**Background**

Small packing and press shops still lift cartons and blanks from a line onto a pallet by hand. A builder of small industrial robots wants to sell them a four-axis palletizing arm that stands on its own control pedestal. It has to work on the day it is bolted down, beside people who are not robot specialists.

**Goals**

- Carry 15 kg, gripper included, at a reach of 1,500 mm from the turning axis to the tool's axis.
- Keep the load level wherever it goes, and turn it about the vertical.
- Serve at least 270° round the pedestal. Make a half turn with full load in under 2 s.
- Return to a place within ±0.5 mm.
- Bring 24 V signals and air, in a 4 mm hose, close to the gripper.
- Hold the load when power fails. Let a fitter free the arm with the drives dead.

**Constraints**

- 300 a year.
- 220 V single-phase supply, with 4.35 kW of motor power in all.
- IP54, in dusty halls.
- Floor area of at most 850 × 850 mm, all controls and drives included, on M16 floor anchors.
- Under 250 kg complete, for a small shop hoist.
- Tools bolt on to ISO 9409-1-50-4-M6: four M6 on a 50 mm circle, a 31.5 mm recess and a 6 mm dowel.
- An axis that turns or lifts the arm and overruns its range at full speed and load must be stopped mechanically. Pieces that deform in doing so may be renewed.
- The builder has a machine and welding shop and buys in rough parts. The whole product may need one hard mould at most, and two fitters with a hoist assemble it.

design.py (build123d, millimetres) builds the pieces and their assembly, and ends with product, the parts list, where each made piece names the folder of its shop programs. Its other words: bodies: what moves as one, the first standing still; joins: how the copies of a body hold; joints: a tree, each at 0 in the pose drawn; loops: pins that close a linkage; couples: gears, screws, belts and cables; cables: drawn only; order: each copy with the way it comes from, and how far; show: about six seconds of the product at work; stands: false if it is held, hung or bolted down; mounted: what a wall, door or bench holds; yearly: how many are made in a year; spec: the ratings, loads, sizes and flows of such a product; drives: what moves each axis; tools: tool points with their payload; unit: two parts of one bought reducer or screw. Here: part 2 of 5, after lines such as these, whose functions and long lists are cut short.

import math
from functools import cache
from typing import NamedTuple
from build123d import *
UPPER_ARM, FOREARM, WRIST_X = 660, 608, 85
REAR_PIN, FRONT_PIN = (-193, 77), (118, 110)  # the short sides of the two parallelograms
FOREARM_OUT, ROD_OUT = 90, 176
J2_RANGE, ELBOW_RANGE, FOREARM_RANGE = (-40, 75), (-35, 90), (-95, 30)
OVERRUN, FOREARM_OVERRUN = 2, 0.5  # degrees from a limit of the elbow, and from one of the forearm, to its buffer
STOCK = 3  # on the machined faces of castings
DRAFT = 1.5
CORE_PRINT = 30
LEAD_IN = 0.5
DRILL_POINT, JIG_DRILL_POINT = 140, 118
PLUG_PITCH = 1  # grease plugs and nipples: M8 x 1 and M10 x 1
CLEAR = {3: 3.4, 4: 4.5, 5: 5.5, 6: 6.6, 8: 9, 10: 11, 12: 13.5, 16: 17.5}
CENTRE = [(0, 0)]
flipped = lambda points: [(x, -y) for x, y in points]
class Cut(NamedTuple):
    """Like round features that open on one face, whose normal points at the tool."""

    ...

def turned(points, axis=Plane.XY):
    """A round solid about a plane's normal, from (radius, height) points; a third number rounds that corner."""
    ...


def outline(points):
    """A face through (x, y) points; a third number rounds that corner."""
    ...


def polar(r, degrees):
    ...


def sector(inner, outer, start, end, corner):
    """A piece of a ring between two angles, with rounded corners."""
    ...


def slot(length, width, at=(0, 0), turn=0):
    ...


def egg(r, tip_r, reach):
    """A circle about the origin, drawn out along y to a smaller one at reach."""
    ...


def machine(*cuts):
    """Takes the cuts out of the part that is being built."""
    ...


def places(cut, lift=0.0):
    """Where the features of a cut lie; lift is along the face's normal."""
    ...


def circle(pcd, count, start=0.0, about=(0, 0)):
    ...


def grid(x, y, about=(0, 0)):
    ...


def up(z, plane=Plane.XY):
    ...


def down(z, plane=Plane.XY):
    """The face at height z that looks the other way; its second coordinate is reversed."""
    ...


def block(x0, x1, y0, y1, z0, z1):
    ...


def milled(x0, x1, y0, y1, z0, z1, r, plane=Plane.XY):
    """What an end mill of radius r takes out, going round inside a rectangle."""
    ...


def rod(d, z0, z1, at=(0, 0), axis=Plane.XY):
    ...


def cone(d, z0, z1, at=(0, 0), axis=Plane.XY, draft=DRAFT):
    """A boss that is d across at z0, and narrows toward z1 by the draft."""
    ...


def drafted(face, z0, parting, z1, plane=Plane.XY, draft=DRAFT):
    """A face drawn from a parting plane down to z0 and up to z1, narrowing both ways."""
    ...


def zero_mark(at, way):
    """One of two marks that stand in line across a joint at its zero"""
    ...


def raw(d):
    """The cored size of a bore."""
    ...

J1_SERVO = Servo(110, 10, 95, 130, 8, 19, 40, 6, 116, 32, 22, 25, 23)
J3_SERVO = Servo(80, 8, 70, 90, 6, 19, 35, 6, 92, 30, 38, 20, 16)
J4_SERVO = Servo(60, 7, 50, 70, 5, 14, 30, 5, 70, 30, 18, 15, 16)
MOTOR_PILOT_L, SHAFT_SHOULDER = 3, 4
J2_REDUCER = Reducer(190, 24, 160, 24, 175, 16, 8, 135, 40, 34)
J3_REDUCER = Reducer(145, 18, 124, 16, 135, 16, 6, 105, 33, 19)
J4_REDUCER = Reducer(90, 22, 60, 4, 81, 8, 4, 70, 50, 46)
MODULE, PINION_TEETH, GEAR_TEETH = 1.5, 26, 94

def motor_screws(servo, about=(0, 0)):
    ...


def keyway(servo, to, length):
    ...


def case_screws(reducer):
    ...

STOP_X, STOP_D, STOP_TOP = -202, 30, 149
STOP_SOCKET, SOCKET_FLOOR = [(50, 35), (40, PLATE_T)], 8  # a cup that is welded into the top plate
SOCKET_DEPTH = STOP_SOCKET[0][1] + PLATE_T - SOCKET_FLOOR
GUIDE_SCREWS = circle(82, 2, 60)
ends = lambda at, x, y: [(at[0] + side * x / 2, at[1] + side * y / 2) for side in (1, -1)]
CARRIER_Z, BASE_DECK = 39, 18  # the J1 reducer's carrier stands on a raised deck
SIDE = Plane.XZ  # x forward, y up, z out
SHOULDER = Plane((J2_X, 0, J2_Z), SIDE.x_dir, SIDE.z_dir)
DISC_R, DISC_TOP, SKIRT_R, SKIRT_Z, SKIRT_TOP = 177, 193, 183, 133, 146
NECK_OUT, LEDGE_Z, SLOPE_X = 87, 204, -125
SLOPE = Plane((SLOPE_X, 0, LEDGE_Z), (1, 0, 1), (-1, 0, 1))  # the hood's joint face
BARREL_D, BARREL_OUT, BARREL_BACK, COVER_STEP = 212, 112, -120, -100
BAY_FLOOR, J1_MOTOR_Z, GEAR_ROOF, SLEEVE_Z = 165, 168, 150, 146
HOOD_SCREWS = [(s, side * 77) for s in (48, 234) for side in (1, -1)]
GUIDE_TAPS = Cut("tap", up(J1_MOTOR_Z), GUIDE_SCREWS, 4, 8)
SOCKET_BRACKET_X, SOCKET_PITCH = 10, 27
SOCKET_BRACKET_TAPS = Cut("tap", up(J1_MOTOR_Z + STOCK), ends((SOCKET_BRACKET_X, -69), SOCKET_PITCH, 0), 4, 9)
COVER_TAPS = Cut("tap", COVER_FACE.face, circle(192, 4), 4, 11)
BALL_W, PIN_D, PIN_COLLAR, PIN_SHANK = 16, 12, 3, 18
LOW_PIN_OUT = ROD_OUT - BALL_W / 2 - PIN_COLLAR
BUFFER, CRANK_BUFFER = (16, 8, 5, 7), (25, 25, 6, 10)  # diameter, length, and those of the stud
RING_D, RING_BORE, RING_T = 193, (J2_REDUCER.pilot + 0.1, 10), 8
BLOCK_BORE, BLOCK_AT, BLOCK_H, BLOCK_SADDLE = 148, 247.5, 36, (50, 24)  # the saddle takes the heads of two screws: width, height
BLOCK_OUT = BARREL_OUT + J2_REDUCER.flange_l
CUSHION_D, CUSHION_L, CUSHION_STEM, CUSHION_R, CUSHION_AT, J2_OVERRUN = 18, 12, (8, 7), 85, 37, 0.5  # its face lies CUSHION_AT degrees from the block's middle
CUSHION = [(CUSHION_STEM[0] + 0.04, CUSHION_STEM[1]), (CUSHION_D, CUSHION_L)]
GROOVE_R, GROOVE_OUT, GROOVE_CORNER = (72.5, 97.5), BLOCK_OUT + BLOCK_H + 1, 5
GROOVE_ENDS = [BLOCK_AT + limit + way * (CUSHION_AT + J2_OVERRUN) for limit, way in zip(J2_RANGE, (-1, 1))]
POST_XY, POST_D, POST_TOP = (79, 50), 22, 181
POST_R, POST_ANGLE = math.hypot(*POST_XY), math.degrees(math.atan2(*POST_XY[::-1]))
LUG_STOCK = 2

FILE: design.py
class Lug(NamedTuple):
    """A cast lug with a milled face for a buffer, which the post meets when the forearm has turned so far."""

    about: tuple
    turn: float
    way: int  # 1 if the post comes counterclockwise
    out: float  # of the buffer
    buffer: tuple = BUFFER

    @property
    def place(self):
        """The middle of its face."""
        return Pos(*self.about) * Rot(Z=POST_ANGLE + self.turn) * Pos(POST_R, self.way * (POST_D / 2 + self.buffer[1]))

    def shape(self, corners):
        """Its outline, from corners that are measured outward from the post's path and along it from the buffer's face."""
        return self.place * outline([(x, self.way * y, *radius) for x, y, *radius in corners])

    @property
    def cut(self):
        """The corners of what is milled away before its face."""
        root = -self.buffer[0] / 2 - 6
        return [(root, 0, 5), (20, 0), (20, -11), (root, -11, 5)]

    @property
    def tap(self):
        return Cut("tap", Plane(self.place * Plane((0, 0, self.out), z_dir=(0, -self.way, 0)).location), CENTRE, self.buffer[2], self.buffer[3] + 2)


BLOCK_ENDS = [Plane(Rot(Z=way * CUSHION_AT) * Plane((CUSHION_R, -way * CUSHION_L, BLOCK_H - CUSHION_D / 2), (0, 0, 1), (0, way, 0)).location) for way in (1, -1)]
CUSHION_HOLES = [Cut("ream", end, CENTRE, *CUSHION_STEM, point=JIG_DRILL_POINT) for end in BLOCK_ENDS]
under_block = lambda at: at[0] > 0 and abs(at[1]) < BLOCK_SADDLE[0] / 2
BLOCK_HOLES = Cut("drill", up(BLOCK_SADDLE[1]), [at for at in case_screws(J2_REDUCER) if under_block(at)], CLEAR[J2_REDUCER.screw], BLOCK_SADDLE[1] + 1)
RING_HOLES = Cut("drill", up(RING_T), [at for at in case_screws(J2_REDUCER) if not under_block(at)], BLOCK_HOLES.d, RING_T + 1)


def make_stop_block():
    with BuildPart() as stop:
        with BuildSketch(up(RING_T)):
            Circle(RING_D / 2)
            Circle(BLOCK_BORE / 2, mode=Mode.SUBTRACT)
        extrude(amount=BLOCK_H - RING_T)
        for hole in CUSHION_HOLES:
            split(bisect_by=hole.face, keep=Keep.BOTTOM)
        add(rod(RING_D, 0, RING_T))
        add(block(0, RING_D, -BLOCK_SADDLE[0] / 2, BLOCK_SADDLE[0] / 2, BLOCK_SADDLE[1], BLOCK_H), mode=Mode.SUBTRACT)
        add(turned(stepped([(RING_D, BLOCK_H)])), mode=Mode.INTERSECT)
        machine(Cut("seat", down(0), CENTRE, *RING_BORE), BLOCK_HOLES, RING_HOLES, *CUSHION_HOLES)
    return stop.part


def make_stop_cushion():
    return shaft(CUSHION, z=-CUSHION_STEM[1], edge=1)


# ---------------------------------------------------------------- upper arm (origin: J2; y along it, z out)
ALLOY_WALL = 7  # the foundry delivers the light castings heat-treated to T6
SHOULDER_R, ELBOW_R, FLANK_R = 107, 78, 1600
ARM_BACK, ARM_PARTING, ARM_CROWN, CROWN_AT, CROWN_R = 138, 144, 213, 220, 3700
ARM_SKIRT = BARREL_OUT + 2
SHOULDER_SEAT, SHOULDER_FLOOR = BARREL_OUT + J2_REDUCER.output_z, 180
ELBOW_SEAT, ELBOW_FLOOR, PAD_H = 141, 162, 6
SHOULDER_SCREWS = [(side * 42, y) for side in (1, -1) for y in (-28, 0, 28)]
ELBOW_SCREWS = [(side * 25, y) for side in (1, -1) for y in (-22, 0, 22)]
ELBOW = (0, UPPER_ARM)
ARM_BOSSES, ARM_BOSS_OUT = [(side * 25, y) for y in (167, 492) for side in (1, -1)], 221
CONDUIT_D, CONDUIT_BORE, CONDUIT_EXIT = 20, 17, 525
SKIRT_END = Cut("pocket", down(ARM_SKIRT), CENTRE, 2 * SHOULDER_R + 2, 0, STOCK + 1)
SKIRT_BORE = Cut("pocket", down(ARM_SKIRT), CENTRE, J2_REDUCER.flange_d + 6, SHOULDER_SEAT - 5 - ARM_SKIRT)
SHOULDER_PILOT = Cut("seat", down(SHOULDER_SEAT - 5), CENTRE, J2_REDUCER.output_d, 5)
SHOULDER_DOWEL = Cut("ream", down(SHOULDER_SEAT), flipped([(0, 50)]), 10, 12)
ELBOW_FACE = Cut("pocket", down(ARM_BACK), flipped([ELBOW]), 2 * ELBOW_R - 10, 0, STOCK + 1)
ELBOW_PILOT = Cut("seat", ELBOW_FACE.face, ELBOW_FACE.at, J3_REDUCER.output_d, ELBOW_SEAT - ARM_BACK)
ELBOW_DOWEL = Cut("ream", down(ELBOW_SEAT), flipped([(0, UPPER_ARM + 40)]), 8, 10)
CONDUIT_HOLE = Cut("pocket", down(ARM_BACK), flipped([(0, CONDUIT_EXIT)]), 32, ALLOY_WALL + 2, 1)
SHOULDER_SPOTS = Cut("pocket", up(SHOULDER_FLOOR + PAD_H), SHOULDER_SCREWS, 21, 13, 1)  # each head bears on a hardened washer
SHOULDER_HOLES = Cut("drill", SHOULDER_SPOTS.face, SHOULDER_SCREWS, CLEAR[10], SHOULDER_FLOOR + PAD_H - SHOULDER_SEAT + 1)
ELBOW_SPOTS = Cut("pocket", up(ELBOW_FLOOR + PAD_H), [(x, y + UPPER_ARM) for x, y in ELBOW_SCREWS], 17, 11, 1)
ELBOW_HOLES = Cut("drill", ELBOW_SPOTS.face, ELBOW_SPOTS.at, CLEAR[8], ELBOW_FLOOR + PAD_H - ELBOW_SEAT + 1)
STUB_OUT, STUB_COLLAR_D, STUB_PILOT = ELBOW_FLOOR + PAD_H, 30, (22, 6)
STUB_FACE = Cut("pocket", up(STUB_OUT), [ELBOW], STUB_COLLAR_D + 4, 0, STOCK)
STUB_SEAT = Cut("seat", STUB_FACE.face, [ELBOW], *STUB_PILOT)
STUB_TAP = Cut("tap", STUB_FACE.face, [ELBOW], 10, STUB_OUT - ELBOW_SEAT + 3)
DRAIN_AT = (0, -42)  # of both reducers
DRAIN_SPOTS = [Cut("pocket", up(floor), [(DRAIN_AT[0], DRAIN_AT[1] + y)], 11, 7, 1) for floor, y in ((SHOULDER_FLOOR, 0), (ELBOW_FLOOR, UPPER_ARM))]
DRAIN_HOLES = [Cut("drill", spot.face, spot.at, CLEAR[6], spot.face.origin.Z - seat + 1) for spot, seat in zip(DRAIN_SPOTS, (SHOULDER_SEAT, ELBOW_SEAT))]
# on each reducer's output face one O-ring lies round all the holes, and one round the drain
ARM_SEATS = [(down(SHOULDER_SEAT), 0), (down(ELBOW_SEAT), UPPER_ARM)]
FACE_RINGS, FACE_GROOVE, ARM_DRAIN_RING = [(122, 2), (96, 2)], (3, 1.5), (7, 1.5)
FACE_GROOVES = [Cut("pocket", face, flipped([(0, y)]), bore + 2 * FACE_GROOVE[0], FACE_GROOVE[1]) for (face, y), (bore, _) in zip(ARM_SEATS, FACE_RINGS)]
DRAIN_RING_SEATS = [Cut("pocket", face, flipped(spot.at), ARM_DRAIN_RING[0] + 2 * ARM_DRAIN_RING[1], 0.8 * ARM_DRAIN_RING[1]) for (face, _), spot in zip(ARM_SEATS, DRAIN_SPOTS)]
HEAD_WAY = Cut("pocket", SHOULDER_PILOT.face, CENTRE, 2 * GROOVE_R[1], 6)  # all round, for the screws on the stop block's ring
ARM_LUGS = [Lug(ELBOW, limit + way * OVERRUN, way, ARM_BACK + 9) for limit, way in zip(ELBOW_RANGE, (-1, 1))]
ARM_LUG, ARM_LUG_TOP = [(-24, -LUG_STOCK), (9, -LUG_STOCK, 2), (7, 14, 4), (-30, 30)], ARM_BACK + 18
ARM_MARKS = [zero_mark((SHOULDER_R - 2, 0, ARM_SKIRT + 6), (1, 0, 0)), zero_mark((0, UPPER_ARM + ELBOW_R, ARM_PARTING + 2), (0, 1, 0))]
ARM_BOSS_TAPS = Cut("tap", up(ARM_BOSS_OUT), ARM_BOSSES, 6, 26, 1)  # for the user's cable clamps
TOOLING_HOLES = Cut("drill", down(ARM_BACK), flipped(ARM_BOSSES), CLEAR[6], ALLOY_WALL + 1)  # in line with the bosses


def arm_outline(inset=0):
    """Two bosses, joined by hollow flanks that touch both."""
    low, high, flank = SHOULDER_R - inset, ELBOW_R - inset, FLANK_R + inset
    y = ((flank + low) ** 2 - (flank + high) ** 2 + UPPER_ARM**2) / (2 * UPPER_ARM)
    x = math.sqrt((flank + low) ** 2 - y**2)
    foot = lambda hand: (hand * x * low / (flank + low), y * low / (flank + low))
    head = lambda hand: (hand * x * high / (flank + high), UPPER_ARM + (y - UPPER_ARM) * high / (flank + high))
    with BuildSketch() as face:
        with BuildLine():
            ThreePointArc(foot(1), (0, -low), foot(-1))
            ThreePointArc(head(1), (0, UPPER_ARM + high), head(-1))
            for hand in (1, -1):
                ThreePointArc(foot(hand), (hand * (x - flank), y), head(hand))
        make_face()
    return face.sketch.face()


def under_crown(inset=0):
    """All that lies behind the arm's crowned face."""
    height = lambda y: (y, ARM_CROWN - CROWN_R + math.sqrt((CROWN_R - inset) ** 2 - (y - CROWN_AT) ** 2))
    with BuildPart() as solid:
        with BuildSketch(Plane.YZ):
            with BuildLine():
                ThreePointArc(height(-130), height(CROWN_AT), height(760))
                Polyline(height(760), (760, 100), (-130, 100), height(-130))
            make_face()
        extrude(amount=130, both=True)
    return solid.part


@cache
def upper_arm_skin():
    with BuildPart() as arm:
        add(drafted(arm_outline(), ARM_BACK, ARM_PARTING, ARM_CROWN + 5))
        add(under_crown(), mode=Mode.INTERSECT)
        fillet(arm.faces().sort_by(Axis.Z)[-1].edges(), 9)
        fillet(arm.faces().sort_by(Axis.Z)[0].edges(), 2.5)
        # a shallow vee that runs out in the crown at both ends
        vee = Plane((0, 330, 207), (1, 0, 0), (0, 1, -0.028))
        extrude(vee * outline([(0, 0), (-40, -8), (40, -8)]), 240, both=True, mode=Mode.SUBTRACT)
        add(cone(2 * SHOULDER_R - 2, ARM_PARTING, ARM_SKIRT - STOCK))
        add(cone(2 * ELBOW_R - 12, ARM_PARTING, ARM_BACK - STOCK, ELBOW))
        add([drafted(lug.shape(ARM_LUG), ARM_BACK, ARM_PARTING, ARM_LUG_TOP) for lug in ARM_LUGS])
        for x, y in ARM_BOSSES:
            foot = 211 if y < 330 else 202
            add(turned([(0, foot - 2), (16, foot - 2), (14, foot + 4, 2), (9, foot + 5, 2), (6.5, ARM_BOSS_OUT, 1), (0, ARM_BOSS_OUT)], Plane((x, y, 0))))
        add(cone(raw(SKIRT_BORE.d), ARM_SKIRT - STOCK, SHOULDER_SEAT - 5 - STOCK, draft=2), mode=Mode.SUBTRACT)
    return arm.part


@cache
def upper_arm_room():
    """The hollow of the arm, which opens into the recess of each boss."""
    with BuildSketch() as hollow:
        add(arm_outline(ALLOY_WALL + 1))
        add(outline([(-120, 86), (120, 86), (120, UPPER_ARM - 64), (-120, UPPER_ARM - 64)]), mode=Mode.INTERSECT)
        Circle(SHOULDER_R - 3, mode=Mode.SUBTRACT)
        with Locations(ELBOW):
            Circle(ELBOW_R - 3, mode=Mode.SUBTRACT)
        fillet(hollow.vertices(), 5)
    with BuildPart() as room:
        extrude(Pos(Z=ARM_BACK + ALLOY_WALL) * hollow.sketch, ARM_CROWN - ARM_BACK)
        add([block(-57, 57, 76, 110, SHOULDER_FLOOR, ARM_CROWN), block(-46, 46, UPPER_ARM - 80, UPPER_ARM - 48, ELBOW_FLOOR, ARM_CROWN)])
        add(under_crown(ALLOY_WALL + 2), mode=Mode.INTERSECT)
        top = ARM_CROWN + CORE_PRINT
        add(Pos(Z=top) * drafted(egg(SHOULDER_R - 11, 31, 104), SHOULDER_FLOOR - top, -CORE_PRINT - 4, 0))
        add(Pos(0, UPPER_ARM, top) * drafted(egg(ELBOW_R - 10, 36, -82), ELBOW_FLOOR - top, -CORE_PRINT - 4, 0))
        for side in (1, -1):
            add(drafted(slot(90, 32, (side * 42, 0), 90), SHOULDER_FLOOR - 1, SHOULDER_FLOOR - 1, SHOULDER_FLOOR + PAD_H, draft=20), mode=Mode.SUBTRACT)
            add(drafted(slot(72, 28, (side * 25, UPPER_ARM), 90), ELBOW_FLOOR - 1, ELBOW_FLOOR - 1, ELBOW_FLOOR + PAD_H, draft=20), mode=Mode.SUBTRACT)
        add(cone(STUB_COLLAR_D + 3, ELBOW_FLOOR - 1, STUB_OUT + 2, ELBOW), mode=Mode.SUBTRACT)
    return room.part


@cache
def upper_arm_casting():
    with BuildPart() as arm:
        add(upper_arm_skin())
        add(upper_arm_room(), mode=Mode.SUBTRACT)
    return arm.part


def make_upper_arm():
    with BuildPart() as arm:
        add(upper_arm_casting())
        machine(SKIRT_END, SKIRT_BORE, SHOULDER_PILOT, SHOULDER_DOWEL, ELBOW_FACE, ELBOW_PILOT, ELBOW_DOWEL, CONDUIT_HOLE)
        extrude(Pos(Z=GROOVE_OUT) * sector(*GROOVE_R, *GROOVE_ENDS, GROOVE_CORNER), GROOVE_OUT - BLOCK_OUT, dir=(0, 0, -1), mode=Mode.SUBTRACT)
        for cut, bore in ((HEAD_WAY, 2 * GROOVE_R[0]), *[(groove, bore) for groove, (bore, _) in zip(FACE_GROOVES, FACE_RINGS)]):
            add(make_ring(bore, cut.d, cut.depth).moved(places(cut, -cut.depth)[0]), mode=Mode.SUBTRACT)
        for lug in ARM_LUGS:
            extrude(Pos(Z=ARM_BACK - 1) * lug.shape(lug.cut), ARM_LUG_TOP - ARM_BACK + 2, dir=(0, 0, 1), mode=Mode.SUBTRACT)
        machine(SHOULDER_SPOTS, SHOULDER_HOLES, ELBOW_SPOTS, ELBOW_HOLES, *DRAIN_SPOTS, *DRAIN_HOLES, *[lug.tap for lug in ARM_LUGS], *ARM_MARKS)
        machine(*DRAIN_RING_SEATS, STUB_FACE, STUB_SEAT, STUB_TAP, ARM_BOSS_TAPS, TOOLING_HOLES)
    return arm.part


# ---------------------------------------------------------------- elbow housing and forearm (origin: J3; x along the forearm, z out)
HOUSING_R, HOUSING_OUT, J3_MOTOR_OUT, J3_WALL = 81, ARM_BACK - 2, 48, 21
J3_CASE_OUT = ELBOW_SEAT - J3_REDUCER.output_z
JOINT_X, JOINT_H, JOINT_W, JOINT_T, JOINT_PITCH = 92, 148, 80, 14, 128  # the flange between them
ROOT_H, ROOT_W, TIP_H, TIP_W = 112, 68, 50, 48
JOINT = Plane((JOINT_X, 0, FOREARM_OUT), (0, 1, 0), (1, 0, 0))
JOINT_BACK = down(0, JOINT)
HOUSING_BORE = Cut("pocket", up(HOUSING_OUT), CENTRE, J3_REDUCER.flange_d + 2, HOUSING_OUT - J3_CASE_OUT)
J3_SEAT = Cut("seat", up(J3_CASE_OUT), CENTRE, J3_REDUCER.pilot, 30)
J3_CASE_TAPS = Cut("tap", J3_SEAT.face, case_screws(J3_REDUCER), J3_REDUCER.screw, 15)
J3_SEAL_FACE = Cut("pocket", up(J3_MOTOR_OUT + J3_WALL), CENTRE, 66, 0, STOCK + 1)

J3_SEAL_SEAT = Cut("seat", J3_SEAL_FACE.face, CENTRE, 47, 7)
J3_SHAFT_HOLE = Cut("pocket", J3_SEAL_FACE.face, CENTRE, 38, J3_WALL)
HOUSING_BACK = Cut("pocket", down(J3_MOTOR_OUT), CENTRE, 122, 0, STOCK + 1)
HOUSING_HOLES = [Cut("drill", face, ends((83, 0), 0, 48), CLEAR[6], (HOUSING_OUT - J3_MOTOR_OUT) / 2 + 1) for face in (up(HOUSING_OUT), HOUSING_BACK.face)]  # tooling holes
J3_MOTOR_SEAT = Cut("seat", HOUSING_BACK.face, CENTRE, J3_SERVO.pilot, MOTOR_PILOT_L + 1)
J3_MOTOR_TAPS = Cut("tap", HOUSING_BACK.face, motor_screws(J3_SERVO), J3_SERVO.screw, 15)
POST_SPOT = Cut("pocket", up(HOUSING_OUT), [POST_XY], POST_D + 1, 1, 1)
POST_TAP = Cut("tap", up(HOUSING_OUT - POST_SPOT.depth), [POST_XY], 12, 29)
HOUSING_MARK = zero_mark((0, HOUSING_R, HOUSING_OUT - 6), (0, 1, 0))
CONDUIT_END = (50, -64)  # on a bracket beside the motor
HOLDER_TAPS = Cut("tap", HOUSING_BACK.face, flipped([(x, CONDUIT_END[1]) for x in (-12, 4)]), 5, 11)
ELBOW_EARTH = Cut("tap", HOUSING_BACK.face, [(57, 59)], 4, 8)
J3_PORT_SPOT = Cut("pocket", Plane((7 - HOUSING_R, 0, 86), z_dir=(-1, 0, 0)), CENTRE, 14, 0, 9)
J3_DRAIN = down(J3_MOTOR_OUT).shift_origin((0, 50, J3_MOTOR_OUT))
J3_PORT_TAPS = [Cut("tap", face, CENTRE, 8, depth, fine=PLUG_PITCH) for face, depth in ((J3_PORT_SPOT.face, 15), (J3_DRAIN, J3_WALL + 6))]  # grease inlet, and drain
JOINT_FACE = Cut("pocket", JOINT, CENTRE, JOINT_H + 40, 0, STOCK + 2)
JOINT_TAPS = Cut("tap", JOINT, grid(JOINT_PITCH, 48), 10, 19)
JOINT_DOWELS = Cut("ream", JOINT, circle(JOINT_PITCH, 2), 8, 11)


@cache
def elbow_skin():
    with BuildSketch() as side:
        with BuildLine():
            ThreePointArc((0, HOUSING_R), (-HOUSING_R, 0), (0, -HOUSING_R))
            Polyline((0, -HOUSING_R), (JOINT_X + STOCK, -JOINT_H / 2 - 3), (JOINT_X + STOCK, JOINT_H / 2 + 3), (0, HOUSING_R))
        make_face()
    with BuildPart() as housing:
        add(drafted(side.sketch.face(), J3_MOTOR_OUT, HOUSING_OUT, HOUSING_OUT, draft=1))
        add(cone(HOUSING_BACK.d - 2, J3_MOTOR_OUT + 1, J3_MOTOR_OUT - STOCK, draft=5))
    return housing.part


def elbow_room():
    """The reducer's bore as cast, with its print"""
    front, floor, wide, narrow = HOUSING_OUT, J3_MOTOR_OUT + J3_WALL + STOCK, raw(HOUSING_BORE.d) / 2, raw(J3_SEAT.d) / 2
    return turned([
        (0, front + CORE_PRINT), (wide - 2, front + CORE_PRINT), (wide, front), (wide - 0.5, J3_CASE_OUT + STOCK, 3), (narrow, J3_CASE_OUT + STOCK), (narrow - 1, floor, 5), (0, floor),
    ])


def make_elbow_housing():
    with BuildPart() as housing:
        add(elbow_skin())
        add(elbow_room(), mode=Mode.SUBTRACT)
        machine(*HOUSING_HOLES, HOUSING_BORE, J3_SEAT, J3_CASE_TAPS, J3_SEAL_FACE, J3_SEAL_SEAT, J3_SHAFT_HOLE)
        machine(HOUSING_BACK, J3_MOTOR_SEAT, J3_MOTOR_TAPS, HOLDER_TAPS, ELBOW_EARTH, POST_SPOT, POST_TAP, HOUSING_MARK)
        machine(JOINT_FACE, JOINT_TAPS, JOINT_DOWELS, J3_PORT_SPOT, *J3_PORT_TAPS)
    return housing.part


STOP_POST = ((POST_D, POST_TOP - POST_TAP.face.origin.Z), CLEAR[POST_TAP.d])
HOLDER_X, HOLDER_W, HOLDER_H, HOLDER_T = (-20, 19, 73), 44, 48, 3  # heel, riser and tip; the bends' radius is the thickness


def make_stop_post():
    return shaft(STOP_POST[:1], STOP_POST[1])


def make_conduit_bracket():
    (heel, riser, tip), t, h = HOLDER_X, HOLDER_T, HOLDER_H
    with BuildPart() as bracket:
        side = outline([(heel, 0), (riser + t, 0, 2 * t), (riser + t, h - t, t), (tip, h - t), (tip, h), (riser, h, 2 * t), (riser, t, t), (heel, t)])
        extrude(Plane.XZ * side, HOLDER_W / 2, both=True)
        add([rod(GLAND_HOLE, h - t, h, (CONDUIT_END[0], 0)), *[rod(CLEAR[HOLDER_TAPS.d], 0, t, (x, 0)) for x, _ in HOLDER_TAPS.at]], mode=Mode.SUBTRACT)
    return bracket.part


FOREARM_WALL, HOLLOW_END, WRIST_SHAFT_D = 6, 563, 15
TIP = (FOREARM, 0)
WINDOWS, WINDOW_D = [(185, 0), (523, 0)], 28  # in the far wall, for the J4 leads
SOCKET_PLATE, SOCKET_PLATE_OUT, SOCKET_PLATE_T, SOCKET_SLOT = (126, 44), 55, 3, 106  # the first is a slot, under a plate with four sockets
SOCKET_PLATE_TAPS = Cut("tap", down(SOCKET_PLATE_OUT), grid(112, 30, WINDOWS[0]), 4, 12)
along = lambda x, root, tip: root + (tip - root) * (x - JOINT_X) / (FOREARM - 20 - JOINT_X)
FOREARM_BOSSES = [(x, along(x, ROOT_H, TIP_H) / 2 + 4) for x in (306, 482)]
FOREARM_FACE = Cut("pocket", JOINT_BACK, CENTRE, JOINT_H + 40, 0, STOCK + 2)
FOREARM_HOLES = Cut("drill", JOINT_BACK, JOINT_TAPS.at, CLEAR[10], JOINT_T + 3)
FOREARM_DOWELS = Cut("ream", JOINT_BACK, JOINT_DOWELS.at, 8, JOINT_T + 3)
FOREARM_TOOLING = Cut("drill", up(FOREARM_OUT + JOINT_W / 2), ends((JOINT_X + JOINT_T / 2, 0), 0, 64), CLEAR[6], JOINT_W + 1)
EAR_FROM, EAR_CUT = JOINT_PITCH / 2 - 8.5, 6  # the backs of the flange are faced for the screw heads
TIP_FACES = [Cut("pocket", face(FOREARM_OUT + side * TIP_W / 2), [TIP], TIP_H + 8, 0, STOCK) for face, side in ((up, 1), (down, -1))]
TIP_BORE = Cut("ream", TIP_FACES[0].face, [TIP], WRIST_SHAFT_D, TIP_W + 3)
TIP_LOCK = Cut("tap", Plane((FOREARM, TIP_H / 2, FOREARM_OUT), z_dir=(0, 1, 0)), CENTRE, 6, 20, 1)
far_wall = lambda x: down(FOREARM_OUT - round(along(x, ROOT_W, TIP_W) / 2) + 1)
WINDOW_SPOT = Cut("pocket", far_wall(WINDOWS[1][0]), WINDOWS[1:], WINDOW_D + 8, 0, 4)
OUTLET_SPOTS = [Cut("pocket", far_wall(x), [(x, 0)], 18, 0, 4) for x in (448, 483)]  # the gripper's signals and air
OUTLET_TAPS = [Cut("tap", spot.face, spot.at, 12, FOREARM_WALL + 3, fine=PLUG_PITCH) for spot in OUTLET_SPOTS]
WINDOW_HOLE = Cut("pocket", WINDOW_SPOT.face, WINDOW_SPOT.at, WINDOW_D, FOREARM_WALL + 1)
FOREARM_BOSS_TAPS = [Cut("tap", Plane((x, y, FOREARM_OUT), z_dir=(0, 1, 0)), CENTRE, 5, 5, 1) for x, y in FOREARM_BOSSES]


def forearm_section(x, inset=0):
    h, w, r = along(x, ROOT_H, TIP_H) / 2 - inset, along(x, ROOT_W, TIP_W) / 2 - inset, 10 - inset
    lean = w * math.tan(math.radians(DRAFT + 0.5))
    return Plane((x, 0, FOREARM_OUT), (0, 1, 0), (1, 0, 0)) * outline([(h, 0), (h - lean, w, r), (lean - h, w, r), (-h, 0), (lean - h, -w, r), (h - lean, -w, r)])


@cache
def forearm_skin():
    half = TIP_W / 2 + 2
    with BuildPart() as forearm:
        loft([forearm_section(JOINT_X + 4), forearm_section(FOREARM - 5)])
        flange = outline([(JOINT_X - STOCK - 1, -JOINT_H / 2, 3), (JOINT_X + JOINT_T + 2, -JOINT_H / 2, 3), (JOINT_X + JOINT_T + 2, JOINT_H / 2, 3), (JOINT_X - STOCK - 1, JOINT_H / 2, 3)])
        add(drafted(flange, FOREARM_OUT - JOINT_W / 2, FOREARM_OUT, FOREARM_OUT + JOINT_W / 2))
        add([cone(TIP_H + 1, FOREARM_OUT, FOREARM_OUT + side * half, TIP) for side in (1, -1)])
        pad = outline([(*at, 8) for at in grid(SOCKET_PLATE[0] + 4, SOCKET_PLATE[1] + 4, WINDOWS[0])])
        add(drafted(pad, SOCKET_PLATE_OUT - 2, FOREARM_OUT, FOREARM_OUT))
        for x, y in FOREARM_BOSSES:
            add(turned([(0, -9), (14, -9), (8, -0.3, 2), (0, 0.4)], Plane((x, y, FOREARM_OUT), z_dir=(0, 1, 0))))
    return forearm.part


@cache
def forearm_room():
    """The hollow, with its prints at the flange and in the two windows"""
    with BuildPart() as room:
        loft([forearm_section(JOINT_X - CORE_PRINT - STOCK, FOREARM_WALL), forearm_section(HOLLOW_END, FOREARM_WALL)])
        add([cone(WINDOW_D - 3, FOREARM_OUT, FOREARM_OUT - 55, at) for at in WINDOWS])
    return room.part


@cache
def forearm_casting():
    with BuildPart() as forearm:
        add(forearm_skin())
        add(forearm_room(), mode=Mode.SUBTRACT)
    return forearm.part


def make_forearm():
    with BuildPart() as forearm:
        add(forearm_casting())
        with Locations(*[(JOINT_X + JOINT_T + EAR_CUT / 2, side * (EAR_FROM + 12), FOREARM_OUT) for side in (1, -1)]):
            Box(EAR_CUT, 24, JOINT_W + 2, mode=Mode.SUBTRACT)
        machine(FOREARM_FACE, FOREARM_HOLES, FOREARM_DOWELS, *TIP_FACES, TIP_BORE, TIP_LOCK)
        with BuildSketch(SOCKET_PLATE_TAPS.face), Locations(WINDOWS[0]):
            Rectangle(SOCKET_PLATE[0] + 6, SOCKET_PLATE[1] + 6)
        extrude(amount=STOCK, mode=Mode.SUBTRACT)
        extrude(Pos(Z=SOCKET_PLATE_OUT) * slot(SOCKET_SLOT, WINDOW_D, WINDOWS[0]), SOCKET_PLATE_TAPS.depth, dir=(0, 0, 1), mode=Mode.SUBTRACT)
        machine(FOREARM_TOOLING, SOCKET_PLATE_TAPS, WINDOW_SPOT, WINDOW_HOLE, *OUTLET_SPOTS, *OUTLET_TAPS, *FOREARM_BOSS_TAPS)
    return forearm.part


# ---------------------------------------------------------------- where the harness parts: at each end of the conduit
SOCKET_THREAD = {"J3 power": 16, "J4 power": 16, "J3 encoder": 12, "J4 encoder": 12, "tool": 12, "air": 12}
SOCKET_BACK, SOCKET_NUT, STRAIGHT_PLUG = 12, 3, 40
SOCKET_BRACKET_W, SOCKET_BRACKET_OUT, SOCKET_BRACKET_TOE, SOCKET_ROW = 82, 56, 76, 231  # in the turret, behind the gland
TURRET_SOCKETS = {
    name: (SOCKET_BRACKET_X + (column - 1) * SOCKET_PITCH, SOCKET_ROW + row * SOCKET_PITCH)
    for row, names in enumerate((("J3 power", "J3 encoder", "tool"), ("air", "J4 power", "J4 encoder"))) for column, name in enumerate(names)
}
FOREARM_SOCKETS = {name: (WINDOWS[0][0] + (k - 1.5) * SOCKET_PITCH, 0) for k, name in enumerate(("J4 power", "J4 encoder", "tool", "air"))}
socket_holes = lambda sockets: [(SOCKET_THREAD[name] + 0.3, at) for name, at in sockets.items()]
SOCKET_BRACKET_TOP = SOCKET_ROW + SOCKET_PITCH + 15


def make_socket_bracket():
    t, foot, face, toe, top = SOCKET_PLATE_T, SOCKET_BRACKET_TAPS.face.origin.Z, -SOCKET_BRACKET_OUT, -SOCKET_BRACKET_TOE, SOCKET_BRACKET_TOP
    with BuildPart() as bracket:
        side = outline([(toe, foot), (face + t, foot, 2 * t), (face + t, top), (face, top), (face, foot + t, t), (toe, foot + t)])
        extrude(Plane.YZ.offset(SOCKET_BRACKET_X) * side, SOCKET_BRACKET_W / 2, both=True)
        add([rod(d, SOCKET_BRACKET_OUT - t, SOCKET_BRACKET_OUT, at, SIDE) for d, at in socket_holes(TURRET_SOCKETS)], mode=Mode.SUBTRACT)
        add([rod(CLEAR[SOCKET_BRACKET_TAPS.d], foot, foot + t, at) for at in SOCKET_BRACKET_TAPS.at], mode=Mode.SUBTRACT)
    return bracket.part


def make_socket_plate():
    with BuildPart() as plate:
        with BuildSketch(), Locations(WINDOWS[0]):
            RectangleRounded(*SOCKET_PLATE, 6)
        extrude(amount=SOCKET_PLATE_T)
        holes = socket_holes(FOREARM_SOCKETS) + [(CLEAR[SOCKET_PLATE_TAPS.d], at) for at in SOCKET_PLATE_TAPS.at]
        add([rod(d, 0, SOCKET_PLATE_T, at) for d, at in holes], mode=Mode.SUBTRACT)
    return plate.part


# ---------------------------------------------------------------- bell crank (origin: J3; z out)
CRANK_FACE, CRANK_JOG, CRANK_PARTING, HUB_D, HUB_BACK, CAP_T = 228, 17, 205, 64, STUB_OUT + 2, 5
CRANK_PIN_OUT = ROD_OUT + BALL_W / 2 + PIN_COLLAR
CRANK_BEARING, CRANK_SEAL = (20, 42, 15, 12), (STUB_COLLAR_D, 42, 6)  # 32004, a pair back to back on a shoulder of the hub
CRANK_BEARING_OUT, BEARING_GAP = HUB_BACK + CRANK_SEAL[2] + 1, 5
HUB_SHOULDER, HUB_BORE = CRANK_BEARING_OUT + CRANK_BEARING[2], CRANK_BEARING[1] - 0.05
HUB_FACE = Cut("pocket", up(CRANK_FACE), CENTRE, HUB_D + 3, 0, STOCK)
HUB_SEAT = Cut("seat", HUB_FACE.face, CENTRE, HUB_BORE, CRANK_FACE - HUB_SHOULDER - BEARING_GAP)
HUB_BACK_SEAT = Cut("seat", down(HUB_BACK), CENTRE, HUB_BORE, HUB_SHOULDER - HUB_BACK)
HUB_HOLE = Cut("pocket", HUB_FACE.face, CENTRE, 36, CRANK_FACE - HUB_BACK + 1)
HUB_TAPS = Cut("tap", HUB_FACE.face, circle(54, 4, 6), 3, 9)
CRANK_PIN_SPOTS = Cut("pocket", down(CRANK_PIN_OUT), flipped([REAR_PIN, FRONT_PIN]), 44, 0, STOCK)
CRANK_PIN_HOLES = Cut("ream", CRANK_PIN_SPOTS.face, CRANK_PIN_SPOTS.at, PIN_D, PIN_SHANK + 0.5)
LOCK_IN, LOCK_ABOVE = 13, 21  # a set screw from above locks each pressed pin
pin_lock = lambda pin, out: Cut("tap", Plane((pin[0], pin[1] + LOCK_ABOVE, out), z_dir=(0, 1, 0)), CENTRE, 5, LOCK_ABOVE - 4)
CRANK_PIN_LOCKS = [pin_lock(pin, CRANK_PIN_OUT + LOCK_IN) for pin in (REAR_PIN, FRONT_PIN)]
CRANK_LUG = Lug((0, 0), FOREARM_RANGE[1] + FOREARM_OVERRUN, 1, POST_TOP - 10, CRANK_BUFFER)  # it runs back along the top rib, on a flared foot
CRANK_LUG_SHAPE, CRANK_LUG_END = [(-14, -LUG_STOCK - 1, 3), (13, -LUG_STOCK - 1, 3), (-19, 42, 6), (-40, 30, 6)], CRANK_LUG.out - 13
CRANK_LUG_FOOT, CRANK_FOOT_END = [(-20, -11), (16, -11), (-27, 52), (-53, 30)], CRANK_LUG.out + 15


@cache
def crank_casting():
    (rx, ry), (fx, fy) = REAR_PIN, FRONT_PIN
    low = CRANK_FACE - CRANK_JOG
    plate = outline([
        (rx - 23, ry - 16, 18), (-130, 48, 200), (-8, -34, 20), (26, -18, 20), (85, 58, 200), (fx + 24, fy - 6, 17), (fx + 9, fy + 22, 17), (-30, 100, 900), (rx - 20, ry + 19, 17),
    ])
    with BuildPart() as crank:
        add(drafted(plate, low - 17, CRANK_PARTING, CRANK_FACE + 1))
        # the front leg is set in, toward the top rod
        steps = [(-250, CRANK_FACE), (-28, CRANK_FACE, 8), (2, low, 8), (170, low), (170, low - 16), (-4, low - 16, 8), (-24, CRANK_PARTING - 1, 8), (-250, CRANK_PARTING - 1)]
        extrude(Plane.XZ * outline(steps), 200, both=True, mode=Mode.INTERSECT)
        front = [face for face in crank.faces() if face.normal_at().Z > 0.5]
        fillet([edge for face in front for edge in face.edges() if sum(edge in other.edges() for other in front) == 1], 3)
        with BuildPart(mode=Mode.SUBTRACT):
            pocket = outline([(-152, 75, 5), (-28, 12, 4), (30, 14, 4), (108, 105, 7), (-30, 85, 900)])
            add(drafted(pocket, CRANK_FACE - 30, CRANK_FACE + 2, CRANK_FACE + 2, draft=3))
            extrude(Plane.XZ * outline([(-250, CRANK_FACE - 7), (-28, CRANK_FACE - 7, 8), (2, low - 5.5, 8), (170, low - 5.5), (170, 150), (-250, 150)]), 200, both=True, mode=Mode.SUBTRACT)
        add([cone(HUB_D + 1, CRANK_PARTING - 1, CRANK_FACE + 2), cone(HUB_D - 9, CRANK_PARTING, HUB_BACK)])
        add(cone(38, CRANK_PARTING, CRANK_PIN_OUT - 2, REAR_PIN))
        add(cone(32, CRANK_PARTING, CRANK_PIN_OUT - 2, FRONT_PIN))
        add(drafted(CRANK_LUG.shape(CRANK_LUG_SHAPE), CRANK_LUG_END, CRANK_PARTING, CRANK_PARTING))
        add(drafted(CRANK_LUG.shape(CRANK_LUG_FOOT), CRANK_FOOT_END, CRANK_PARTING, CRANK_PARTING, draft=30))
    return crank.part


def make_crank():
    with BuildPart() as crank:
        add(crank_casting())
        extrude(Pos(Z=CRANK_LUG_END - 1) * CRANK_LUG.shape(CRANK_LUG.cut), CRANK_FOOT_END - CRANK_LUG_END, dir=(0, 0, 1), mode=Mode.SUBTRACT)
        machine(HUB_FACE, HUB_SEAT, HUB_BACK_SEAT, HUB_HOLE, HUB_TAPS, CRANK_PIN_SPOTS, CRANK_PIN_HOLES, *CRANK_PIN_LOCKS, CRANK_LUG.tap)
    return crank.part


# ---------------------------------------------------------------- wrist bracket (origin: its pivot, on the forearm's middle plane; z out)
FORK_IN, FORK_OUT, PIVOT_OUT, PIVOT_D = TIP_W / 2 + 2, 46, 65, 52
DECK_TOP, DECK_BOTTOM, DECK_X = 2, -16, (37, 132)
HORN_OUT = LOW_PIN_OUT - FOREARM_OUT
WRIST_BEARING, WRIST_SEAL = (15, 35, 11.75, 10), (20, 35, 6)  # 30202, a pair face to face, close beside the forearm
J4_AXIS = Plane((WRIST_X, 0, 0), (1, 0, 0), (0, 1, 0))
PIVOT_FACES = [Cut("pocket", face(side * PIVOT_OUT), CENTRE, PIVOT_D + 4, 0, STOCK) for face, side in ((up, 1), (down, -1))]
PIVOT_BORE = Cut("seat", PIVOT_FACES[0].face, CENTRE, WRIST_BEARING[1], 2 * PIVOT_OUT + 1)
PIVOT_TAPS = [Cut("tap", spot.face, circle(44, 4), 3, 9) for spot in PIVOT_FACES]
HORN_SPOT = Cut("pocket", up(HORN_OUT), [FRONT_PIN], 36, 0, STOCK)
HORN_HOLE = Cut("ream", HORN_SPOT.face, [FRONT_PIN], PIN_D, PIN_SHANK + 2)
HORN_LOCK = pin_lock(FRONT_PIN, HORN_OUT - LOCK_IN)
J4_FACE = Cut("pocket", down(DECK_BOTTOM, J4_AXIS), CENTRE, 93, 0, STOCK + 2)
J4_RING, J4_SEAL = (56, 1.5), (30, J4_SERVO.pilot, 7)  # they shut the grease room, at the reducer's pilot and under the motor
J4_SEAT = Cut("seat", J4_FACE.face, CENTRE, J4_REDUCER.pilot, J4_REDUCER.pilot_l + 0.8 * J4_RING[1])
J4_MOTOR_SEAT = Cut("seat", down(DECK_BOTTOM + J4_SEAT.depth, J4_AXIS), CENTRE, J4_SERVO.pilot, DECK_TOP - DECK_BOTTOM)
J4_CASE_TAPS = Cut("tap", J4_FACE.face, case_screws(J4_REDUCER), J4_REDUCER.screw, 10)
J4_MOTOR_TAPS = Cut("tap", J4_FACE.face, motor_screws(J4_SERVO), J4_SERVO.screw, DECK_TOP - DECK_BOTTOM + 2)
CHEEK_IN = 35  # beside the motor
STRUT_W, STRUT_OUT, STRUT_R = 24, 63, 8  # a rib along the horn's sloping edge, from boss to boss
WEB_W, WEB_FOOT = 12, 36  # a web under the horn's boss, which runs out on the cheek
MOTOR_BED = (WRIST_X - 40, WRIST_X + 70, DECK_TOP, DECK_TOP + 21, -FORK_OUT - 1, CHEEK_IN - 2)  # milled from the far side
# a buffer on a pin across the fork meets the forearm's top when it swings down past its limit
CROSS_PIN, CROSS_PIN_FROM_TIP = (12, 80), 36
WRIST_BUFFER = (CROSS_PIN[0] - 0.3, 24, 50)
cross_pin_at = Vector(-CROSS_PIN_FROM_TIP, (along(FOREARM - CROSS_PIN_FROM_TIP, ROOT_H, TIP_H) + WRIST_BUFFER[1]) / 2).rotate(Axis.Z, FOREARM_RANGE[0] - FOREARM_OVERRUN)
CROSS_PIN_HOLE = Cut("ream", down(-FORK_OUT), [(cross_pin_at.X, -cross_pin_at.Y)], CROSS_PIN[0], CROSS_PIN[1] + 5)
WRIST_MARK = zero_mark((DECK_X[1], DECK_BOTTOM / 2, 0), (1, 0, 0))


@cache
def wrist_skin():
    fx, fy = FRONT_PIN
    x0, x1 = DECK_X
    low = DECK_BOTTOM - STOCK - 1
    with BuildPart() as wrist:
        horn = outline([(0, low + 3), (x0, low + 3), (x0 + 3, low), (x1, low, 5), (x1 - 3, 46, 40), (fx + 16, fy - 8), (fx - 9, fy + 11), (8, 20)])
        add(drafted(horn, 0, 0, FORK_OUT))
        ear = outline([(3, -33, 5), (x0 - 2, -33, 5), (x0 - 1, low), (x1, low, 5), (x1 - 1, 14, 5), (58, 16), (54, 44, 13), (16, 44, 5), (0, 22)])  # wider at its top, round the cross pin
        add(drafted(ear, -FORK_OUT, 0, 0))
        cheeks = wrist.faces().filter_by(Plane.XY).sort_by(Axis.Z)
        fillet(cheeks[0].edges() + cheeks[-1].edges(), 2.5)
        add([cone(PIVOT_D + 3, 0, side * (PIVOT_OUT + 2)) for side in (1, -1)])
        add(cone(34, 0, HORN_OUT + 2, FRONT_PIN))
        with BuildPart() as strut:
            way = slot(math.hypot(fx, fy) + STRUT_W, STRUT_W, (fx / 2, fy / 2), math.degrees(math.atan2(fy, fx)))
            add(drafted(way, 0, 0, STRUT_OUT))
            fillet(strut.faces().sort_by(Axis.Z)[-1].edges(), STRUT_R)
        with BuildPart():
            add(drafted(outline(grid(WEB_W, fy - WEB_FOOT, (fx, (fy + WEB_FOOT) / 2))), FORK_OUT - 1, FORK_OUT - 1, HORN_OUT - 2, draft=3))
            split(bisect_by=Plane((fx, WEB_FOOT, FORK_OUT - 0.5), z_dir=(0, FORK_OUT - HORN_OUT, fy - WEB_FOOT)), keep=Keep.BOTTOM)
    return wrist.part


@cache
def wrist_room():
    """The room between the cheeks, with its print."""
    x0, x1 = DECK_X
    with BuildPart() as room:
        add(drafted(outline([(-52, -56, 10), (x0 + 2, -56, 10), (x0 + 2, DECK_TOP + STOCK), (x1 + 25, DECK_TOP + STOCK), (x1 + 25, 150, 10), (-52, 150, 10)]), -FORK_IN, 0, FORK_IN))
        add(drafted(outline([(53, DECK_TOP + STOCK + 0.5), (x1 + 22, DECK_TOP + STOCK + 0.5), (x1 + 22, 146, 10), (53, 146, 10)]), -CHEEK_IN, 0, CHEEK_IN))
    return room.part


@cache
def wrist_casting():
    with BuildPart() as wrist:
        add(wrist_skin())
        add(wrist_room(), mode=Mode.SUBTRACT)
    return wrist.part


def make_wrist_bracket():
    with BuildPart() as wrist:
        add(wrist_casting())
        add(milled(*MOTOR_BED, 10), mode=Mode.SUBTRACT)
        machine(*PIVOT_FACES, PIVOT_BORE, *PIVOT_TAPS, HORN_SPOT, HORN_HOLE, HORN_LOCK)
        machine(J4_FACE, J4_SEAT, J4_MOTOR_SEAT, J4_CASE_TAPS, J4_MOTOR_TAPS, CROSS_PIN_HOLE, WRIST_MARK)
    return wrist.part


# ---------------------------------------------------------------- hood (on SLOPE: x up the slope, z the way it is drawn)
HOOD_T, HOOD_DRAFT, HOOD_EDGE_R, HOOD_BACK_R, HOOD_GAP, RECESS_R = 3, 3, 30, 14, 1.5, 8
RECESS_RIM_R = 1.5 * HOOD_T  # which leaves half a wall inside
HOOD_CREST = [(-200, 281), (-80, 398), (110, 457)]
to_slope = SLOPE.location.inverse()
HOOD_HOLES = Cut("drill", up(HOOD_T), HOOD_SCREWS, CLEAR[5], HOOD_T + 1)


@cache
def hood_form(inset, below=12):
    """The hood as a solid, less inset all round, run on below its joint face."""
    half = NECK_OUT - inset + below * math.tan(math.radians(HOOD_DRAFT))
    with BuildPart() as form:
        add(drafted(outline([(-130, -half), (340, -half), (340, half), (-130, half)]), -below, -below, 150, SLOPE, HOOD_DRAFT))
        with BuildSketch(SIDE):
            with BuildLine():
                crest = ThreePointArc(*HOOD_CREST, mode=Mode.PRIVATE)
                CenterArc(crest.arc_center, crest.radius - inset, 75, 100)
                ends = [crest.arc_center + Vector(*circle(2 * (crest.radius - inset), 1, turn)[0]) for turn in (75, 175)]
                Polyline(ends[0], crest.arc_center, ends[1])
            make_face()
        extrude(amount=120, both=True, mode=Mode.INTERSECT)
        top = max(form.faces().filter_by(GeomType.PLANE, reverse=True), key=lambda face: face.area)
        fillet([edge for edge in top.edges() if abs(edge.center().Y) > 50 and edge.length > 100], HOOD_EDGE_R - inset)
        add(rod(2 * (DISC_R - inset), 0, 600), mode=Mode.INTERSECT)
        back = form.faces().filter_by(GeomType.CYLINDER).sort_by(Axis.X)[0]
        fillet([edge for edge in back.edges() if SLOPE.to_local_coords(edge.center()).Z > 1 - below], HOOD_BACK_R - inset)
        for s, y in HOOD_SCREWS:
            channel = slot(60 + 2 * inset, 2 * (RECESS_R + inset), (s, y + math.copysign(30 - RECESS_R, y)), 90)
            add(widening(channel, HOOD_T - inset, 150).moved(SLOPE.location), mode=Mode.SUBTRACT)
    with BuildPart() as hood:
        add(form.part.moved(to_slope))
        for s, y in HOOD_SCREWS:
            recess = [face for face in hood.faces() if abs(face.center().X - s) < 2 * RECESS_R and abs(face.center().Y - y) < 2 * RECESS_R and face.bounding_box().size.X < 4 * RECESS_R]
            rim = [edge for face in recess for edge in face.edges() if edge.center().Z > 2 * HOOD_T and sum(edge in other.edges() for other in recess) == 1]
            fillet(rim, RECESS_RIM_R - inset)
    return hood.part


def widening(face, z0, z1):
    with BuildPart() as solid:
        extrude(Pos(Z=z0) * face, z1 - z0, dir=(0, 0, 1), taper=-1)
    return solid.part


def hood_edges():
    """The ledge and the barrel, on which the hood ends."""
    return [solid.moved(to_slope) for solid in (block(-260, SLOPE_X + 20, -150, 150, 100, LEDGE_Z), rod(BARREL_D + 2 * HOOD_GAP, -150, 150, axis=SHOULDER))]


def make_hood():
    with BuildPart() as hood:
        add(hood_form(0))
        add(hood_form(HOOD_T, 14), mode=Mode.SUBTRACT)
        split(bisect_by=Plane.XY)
        add(hood_edges(), mode=Mode.SUBTRACT)
        machine(HOOD_HOLES)
    return hood.part


# ---------------------------------------------------------------- J2 motor cover (origin: its closed end; z toward the turret)
COVER_T, COVER_CUP, COVER_SKIRT = 1.5, (88, 62), (102.5, 18)
COVER_STEP_Z = COVER_T + COVER_CUP[1]
COVER_INSIDE = [(0, COVER_T), (COVER_CUP[0], COVER_T, 10), (COVER_CUP[0], COVER_STEP_Z, 3), (COVER_SKIRT[0], COVER_STEP_Z, 1.5), (COVER_SKIRT[0], COVER_STEP_Z + COVER_SKIRT[1])]
COVER_HOLES = Cut("drill", down(COVER_STEP_Z - COVER_T), COVER_TAPS.at, CLEAR[4], COVER_T + 1)


def make_motor_cover():
    t, (cup, _), (skirt, length) = COVER_T, COVER_CUP, COVER_SKIRT
    outside = [(skirt + t, COVER_STEP_Z + length), (skirt + t, COVER_STEP_Z - t, 1.5 + t), (cup + t, COVER_STEP_Z - t, 3 - t), (cup + t, 0, 10 + t), (0, 0)]
    with BuildPart() as cover:
        add(turned(COVER_INSIDE + outside))
        machine(COVER_HOLES)
    return cover.part


# ---------------------------------------------------------------- turned pieces (axis z)
def stepped(steps, bore=0, z=0, edge=LEAD_IN):
    """The section of a shaft of (diameter, length) steps from z upward, with both ends chamfered."""
    points = [(bore / 2, z), (steps[0][0] / 2 - edge, z)]
    for k, (d, length) in enumerate(steps):
        points += [(d / 2, z + edge * (k == 0)), (d / 2, z + length - edge * (k == len(steps) - 1))]
        z += length
    return points + [(steps[-1][0] / 2 - edge, z), (bore / 2, z)]


def shaft(steps, bore=0, z=0, cuts=(), edge=LEAD_IN):
    with BuildPart() as piece:
        add(turned(stepped(steps, bore, z, edge)))
        machine(*cuts)
    return piece.part


# the bar stands deep in its socket; struck at full speed it bends 19 at 11 kN, under the reducer's shock torque, and is then renewed
STOP_BAR = [(STOP_D, STOP_TOP + SOCKET_DEPTH)]
SOCKET_BORE = Cut("seat", up(SOCKET_FLOOR + SOCKET_DEPTH), CENTRE, STOP_D + 0.2, SOCKET_DEPTH)
# a washer on the top plate reaches into a slot in the bar's back, where bending puts no stress
END_WASHER, KEEPER_SLOT = (CLEAR[6], 28, 3), (2.5, 4)


def make_stop_bar():
    depth, width = KEEPER_SLOT
    with BuildPart() as bar:
        add(shaft(STOP_BAR))
        with Locations((-STOP_D / 2, 0, SOCKET_DEPTH + END_WASHER[2] / 2)):
            Box(2 * depth, STOP_D, width, mode=Mode.SUBTRACT)
    return bar.part


def make_stop_socket():
    return shaft(STOP_SOCKET, cuts=[SOCKET_BORE])


# the cable tube hangs in the J1 carrier
TUBE_D, TUBE_BORE, TUBE_FLANGE, TUBE_PILOT = 48, 40, (80, 6), 56
TUBE_RING = (52, 2.5)
CABLE_TUBE = [TUBE_FLANGE, (TUBE_PILOT - 0.04, 4), (TUBE_RING[0], 3.5), (TUBE_PILOT - 0.04, 3), (TUBE_D, J1_MOTOR_Z + 6 - CARRIER_Z - 10.5)]
TUBE_HOLES = Cut("drill", down(-TUBE_FLANGE[1]), circle(68, 4), CLEAR[4], TUBE_FLANGE[1] + 1)


def make_cable_tube():
    return shaft(CABLE_TUBE, TUBE_BORE, -TUBE_FLANGE[1], [TUBE_HOLES])


# a clamp grips the cables on each side of J1, under the top plate and on the turret, where it also seals the pedestal
# two screws draw its cap onto the guide, and squeeze a rubber bung by 12% of its area; lips hold the bung both ways, and two ribs key it
LANE_D = {"J1 power": 9, "J2 power": 9, "J4 encoder": 5, "earth": 4, "J2 encoder": 6, "J1 encoder": 6, "J3 power": 7, "air": 4, "J4 power": 6, "J3 encoder": 5, "tool": 4}
LANES = dict(zip(LANE_D, circle(11, 2, 180) + circle(30, 9, 30)))
BUNG_D, BUNG_T, BUNG_SEAT, BUNG_KEY, LANE_GRIP = 47, 16, 44, 4, 0.3
GUIDE_FOOT, GUIDE_D, GUIDE_SHELF, GUIDE_EAR = (67, 4), 58, (8, 11), 12
CLAMP_TOP, CLAMP_EARS = GUIDE_SHELF[1] + BUNG_T + 3, (18, 72)
CLAMP_HOLES = Cut("drill", Plane((CLAMP_EARS[0] / 2, 0, GUIDE_SHELF[1] + BUNG_T / 2), (0, 1, 0), (1, 0, 0)), circle(61, 2), CLEAR[5], CLAMP_EARS[0])


def make_cable_bung():
    """It is slit to its holes for fitting."""
    with BuildPart() as bung:
        with BuildSketch():
            Circle(BUNG_D / 2)
            with Locations(*circle(BUNG_D, 2)):
                SlotCenterToCenter(BUNG_D - BUNG_SEAT, BUNG_KEY, mode=Mode.SUBTRACT)
            for name, at in LANES.items():
                with Locations(at):
                    Circle((LANE_D[name] - LANE_GRIP) / 2, mode=Mode.SUBTRACT)
        extrude(amount=BUNG_T)
    return bung.part

@cache
def clamp_half():
    """Half of the collar round a bung, with its lips, rib and ears."""
    (low, high), seat, lip = GUIDE_SHELF, BUNG_SEAT / 2, TUBE_BORE / 2
    with BuildPart() as half:
        with BuildSketch(up(low)):
            Circle(GUIDE_D / 2)
            RectangleRounded(*CLAMP_EARS, 2)
        extrude(amount=CLAMP_TOP - low)
        add([rod(2 * lip, low, CLAMP_TOP), rod(2 * seat, high, high + BUNG_T)], mode=Mode.SUBTRACT)
        add(rod(BUNG_KEY - 0.2, high, high + BUNG_T, (seat, 0)))
        machine(CLAMP_HOLES, CLAMP_HOLES._replace(kind="pocket", d=12, depth=0, over=GUIDE_D / 2))
        split(bisect_by=Plane.YZ)
    return half.part


def make_cable_clamp():
    return clamp_half()


def make_cable_guide():
    """A foot with two screws, which carries the fixed half of a clamp."""
    (foot, t), clear = GUIDE_FOOT, TUBE_D / 2 + 2
    with BuildPart() as guide:
        with BuildSketch():
            Circle(foot / 2)
            SlotCenterPoint((0, 0), GUIDE_SCREWS[0], GUIDE_EAR)
            Circle(clear, mode=Mode.SUBTRACT)
            with Locations(*GUIDE_SCREWS):
                Circle(CLEAR[GUIDE_TAPS.d] / 2, mode=Mode.SUBTRACT)
        extrude(amount=t)
        add([make_ring(2 * clear, GUIDE_D, GUIDE_SHELF[0]), clamp_half().rotate(Axis.Z, 180)])
    return guide.part


# J1 gears
GEAR_Z, GEAR_W, GEAR_BORE, BACKLASH = 126, 14, 66, 0.1
GEAR_HOLES = Cut("drill", up(GEAR_W), circle(78, 6), CLEAR[5], GEAR_W + 1)
PINION_Z, PINION_W, KEYWAY_TO = GEAR_Z - 2, GEAR_W + 4, 12.3
PINION_HUB = (34, J1_MOTOR_Z - SHAFT_SHOULDER - PINION_Z - PINION_W)  # a screw in the shaft's end draws it against the shaft's shoulder
PINION_LOCK = Cut("tap", Plane((PINION_HUB[0] / 2, 0, PINION_W + PINION_HUB[1] / 2), z_dir=(1, 0, 0)), CENTRE, 4, 7)


def gear_face(teeth):
    """Involute teeth of 20 degrees, with one on the x axis."""
    pitch_r, angle = MODULE * teeth / 2, math.radians(20)
    base_r, root_r, tip_r = pitch_r * math.cos(angle), pitch_r - 1.25 * MODULE, pitch_r + MODULE
    involute = lambda r: math.tan(a := math.acos(min(base_r / r, 1))) - a
    half = lambda r: (math.pi * MODULE / 2 - BACKLASH) / (2 * pitch_r) + involute(pitch_r) - involute(r)
    point = lambda r, a: polar(r, math.degrees(a))
    start = max(base_r, root_r)
    radii = (start, (start + tip_r) / 2, tip_r)
    edges, step = [], 2 * math.pi / teeth
    for k in range(teeth):
        for side in (-1, 1):
            edges.append(Edge.make_three_point_arc(*[point(r, k * step + side * half(r)) for r in radii]))
            if start > root_r:
                edges.append(Edge.make_line(*[point(r, k * step + side * half(start)) for r in (root_r, start)]))
        edges.append(Edge.make_three_point_arc(*[point(tip_r, k * step + side * half(tip_r)) for side in (-1, 0, 1)]))
        edges.append(Edge.make_three_point_arc(*[point(root_r, k * step + a) for a in (half(start), step / 2, step - half(start))]))
    return Face(Wire.combine(edges)[0])


def make_centre_gear():
    with BuildPart() as gear:
        extrude(gear_face(GEAR_TEETH), GEAR_W, dir=(0, 0, 1))
        machine(Cut("seat", down(0), CENTRE, GEAR_BORE, GEAR_W), GEAR_HOLES)
    return gear.part


def make_pinion():
    with BuildPart() as pinion:
        extrude(gear_face(PINION_TEETH), PINION_W, dir=(0, 0, 1))
        add(shaft([(PINION_HUB[0], PINION_HUB[1] + 1)], z=PINION_W - 1))
        length = PINION_W + PINION_HUB[1]
        machine(Cut("seat", up(length), CENTRE, J1_SERVO.shaft, length), PINION_LOCK)
        add(keyway(J1_SERVO, KEYWAY_TO, length), mode=Mode.SUBTRACT)  # DIN 6885, 6 x 6
    return pinion.part
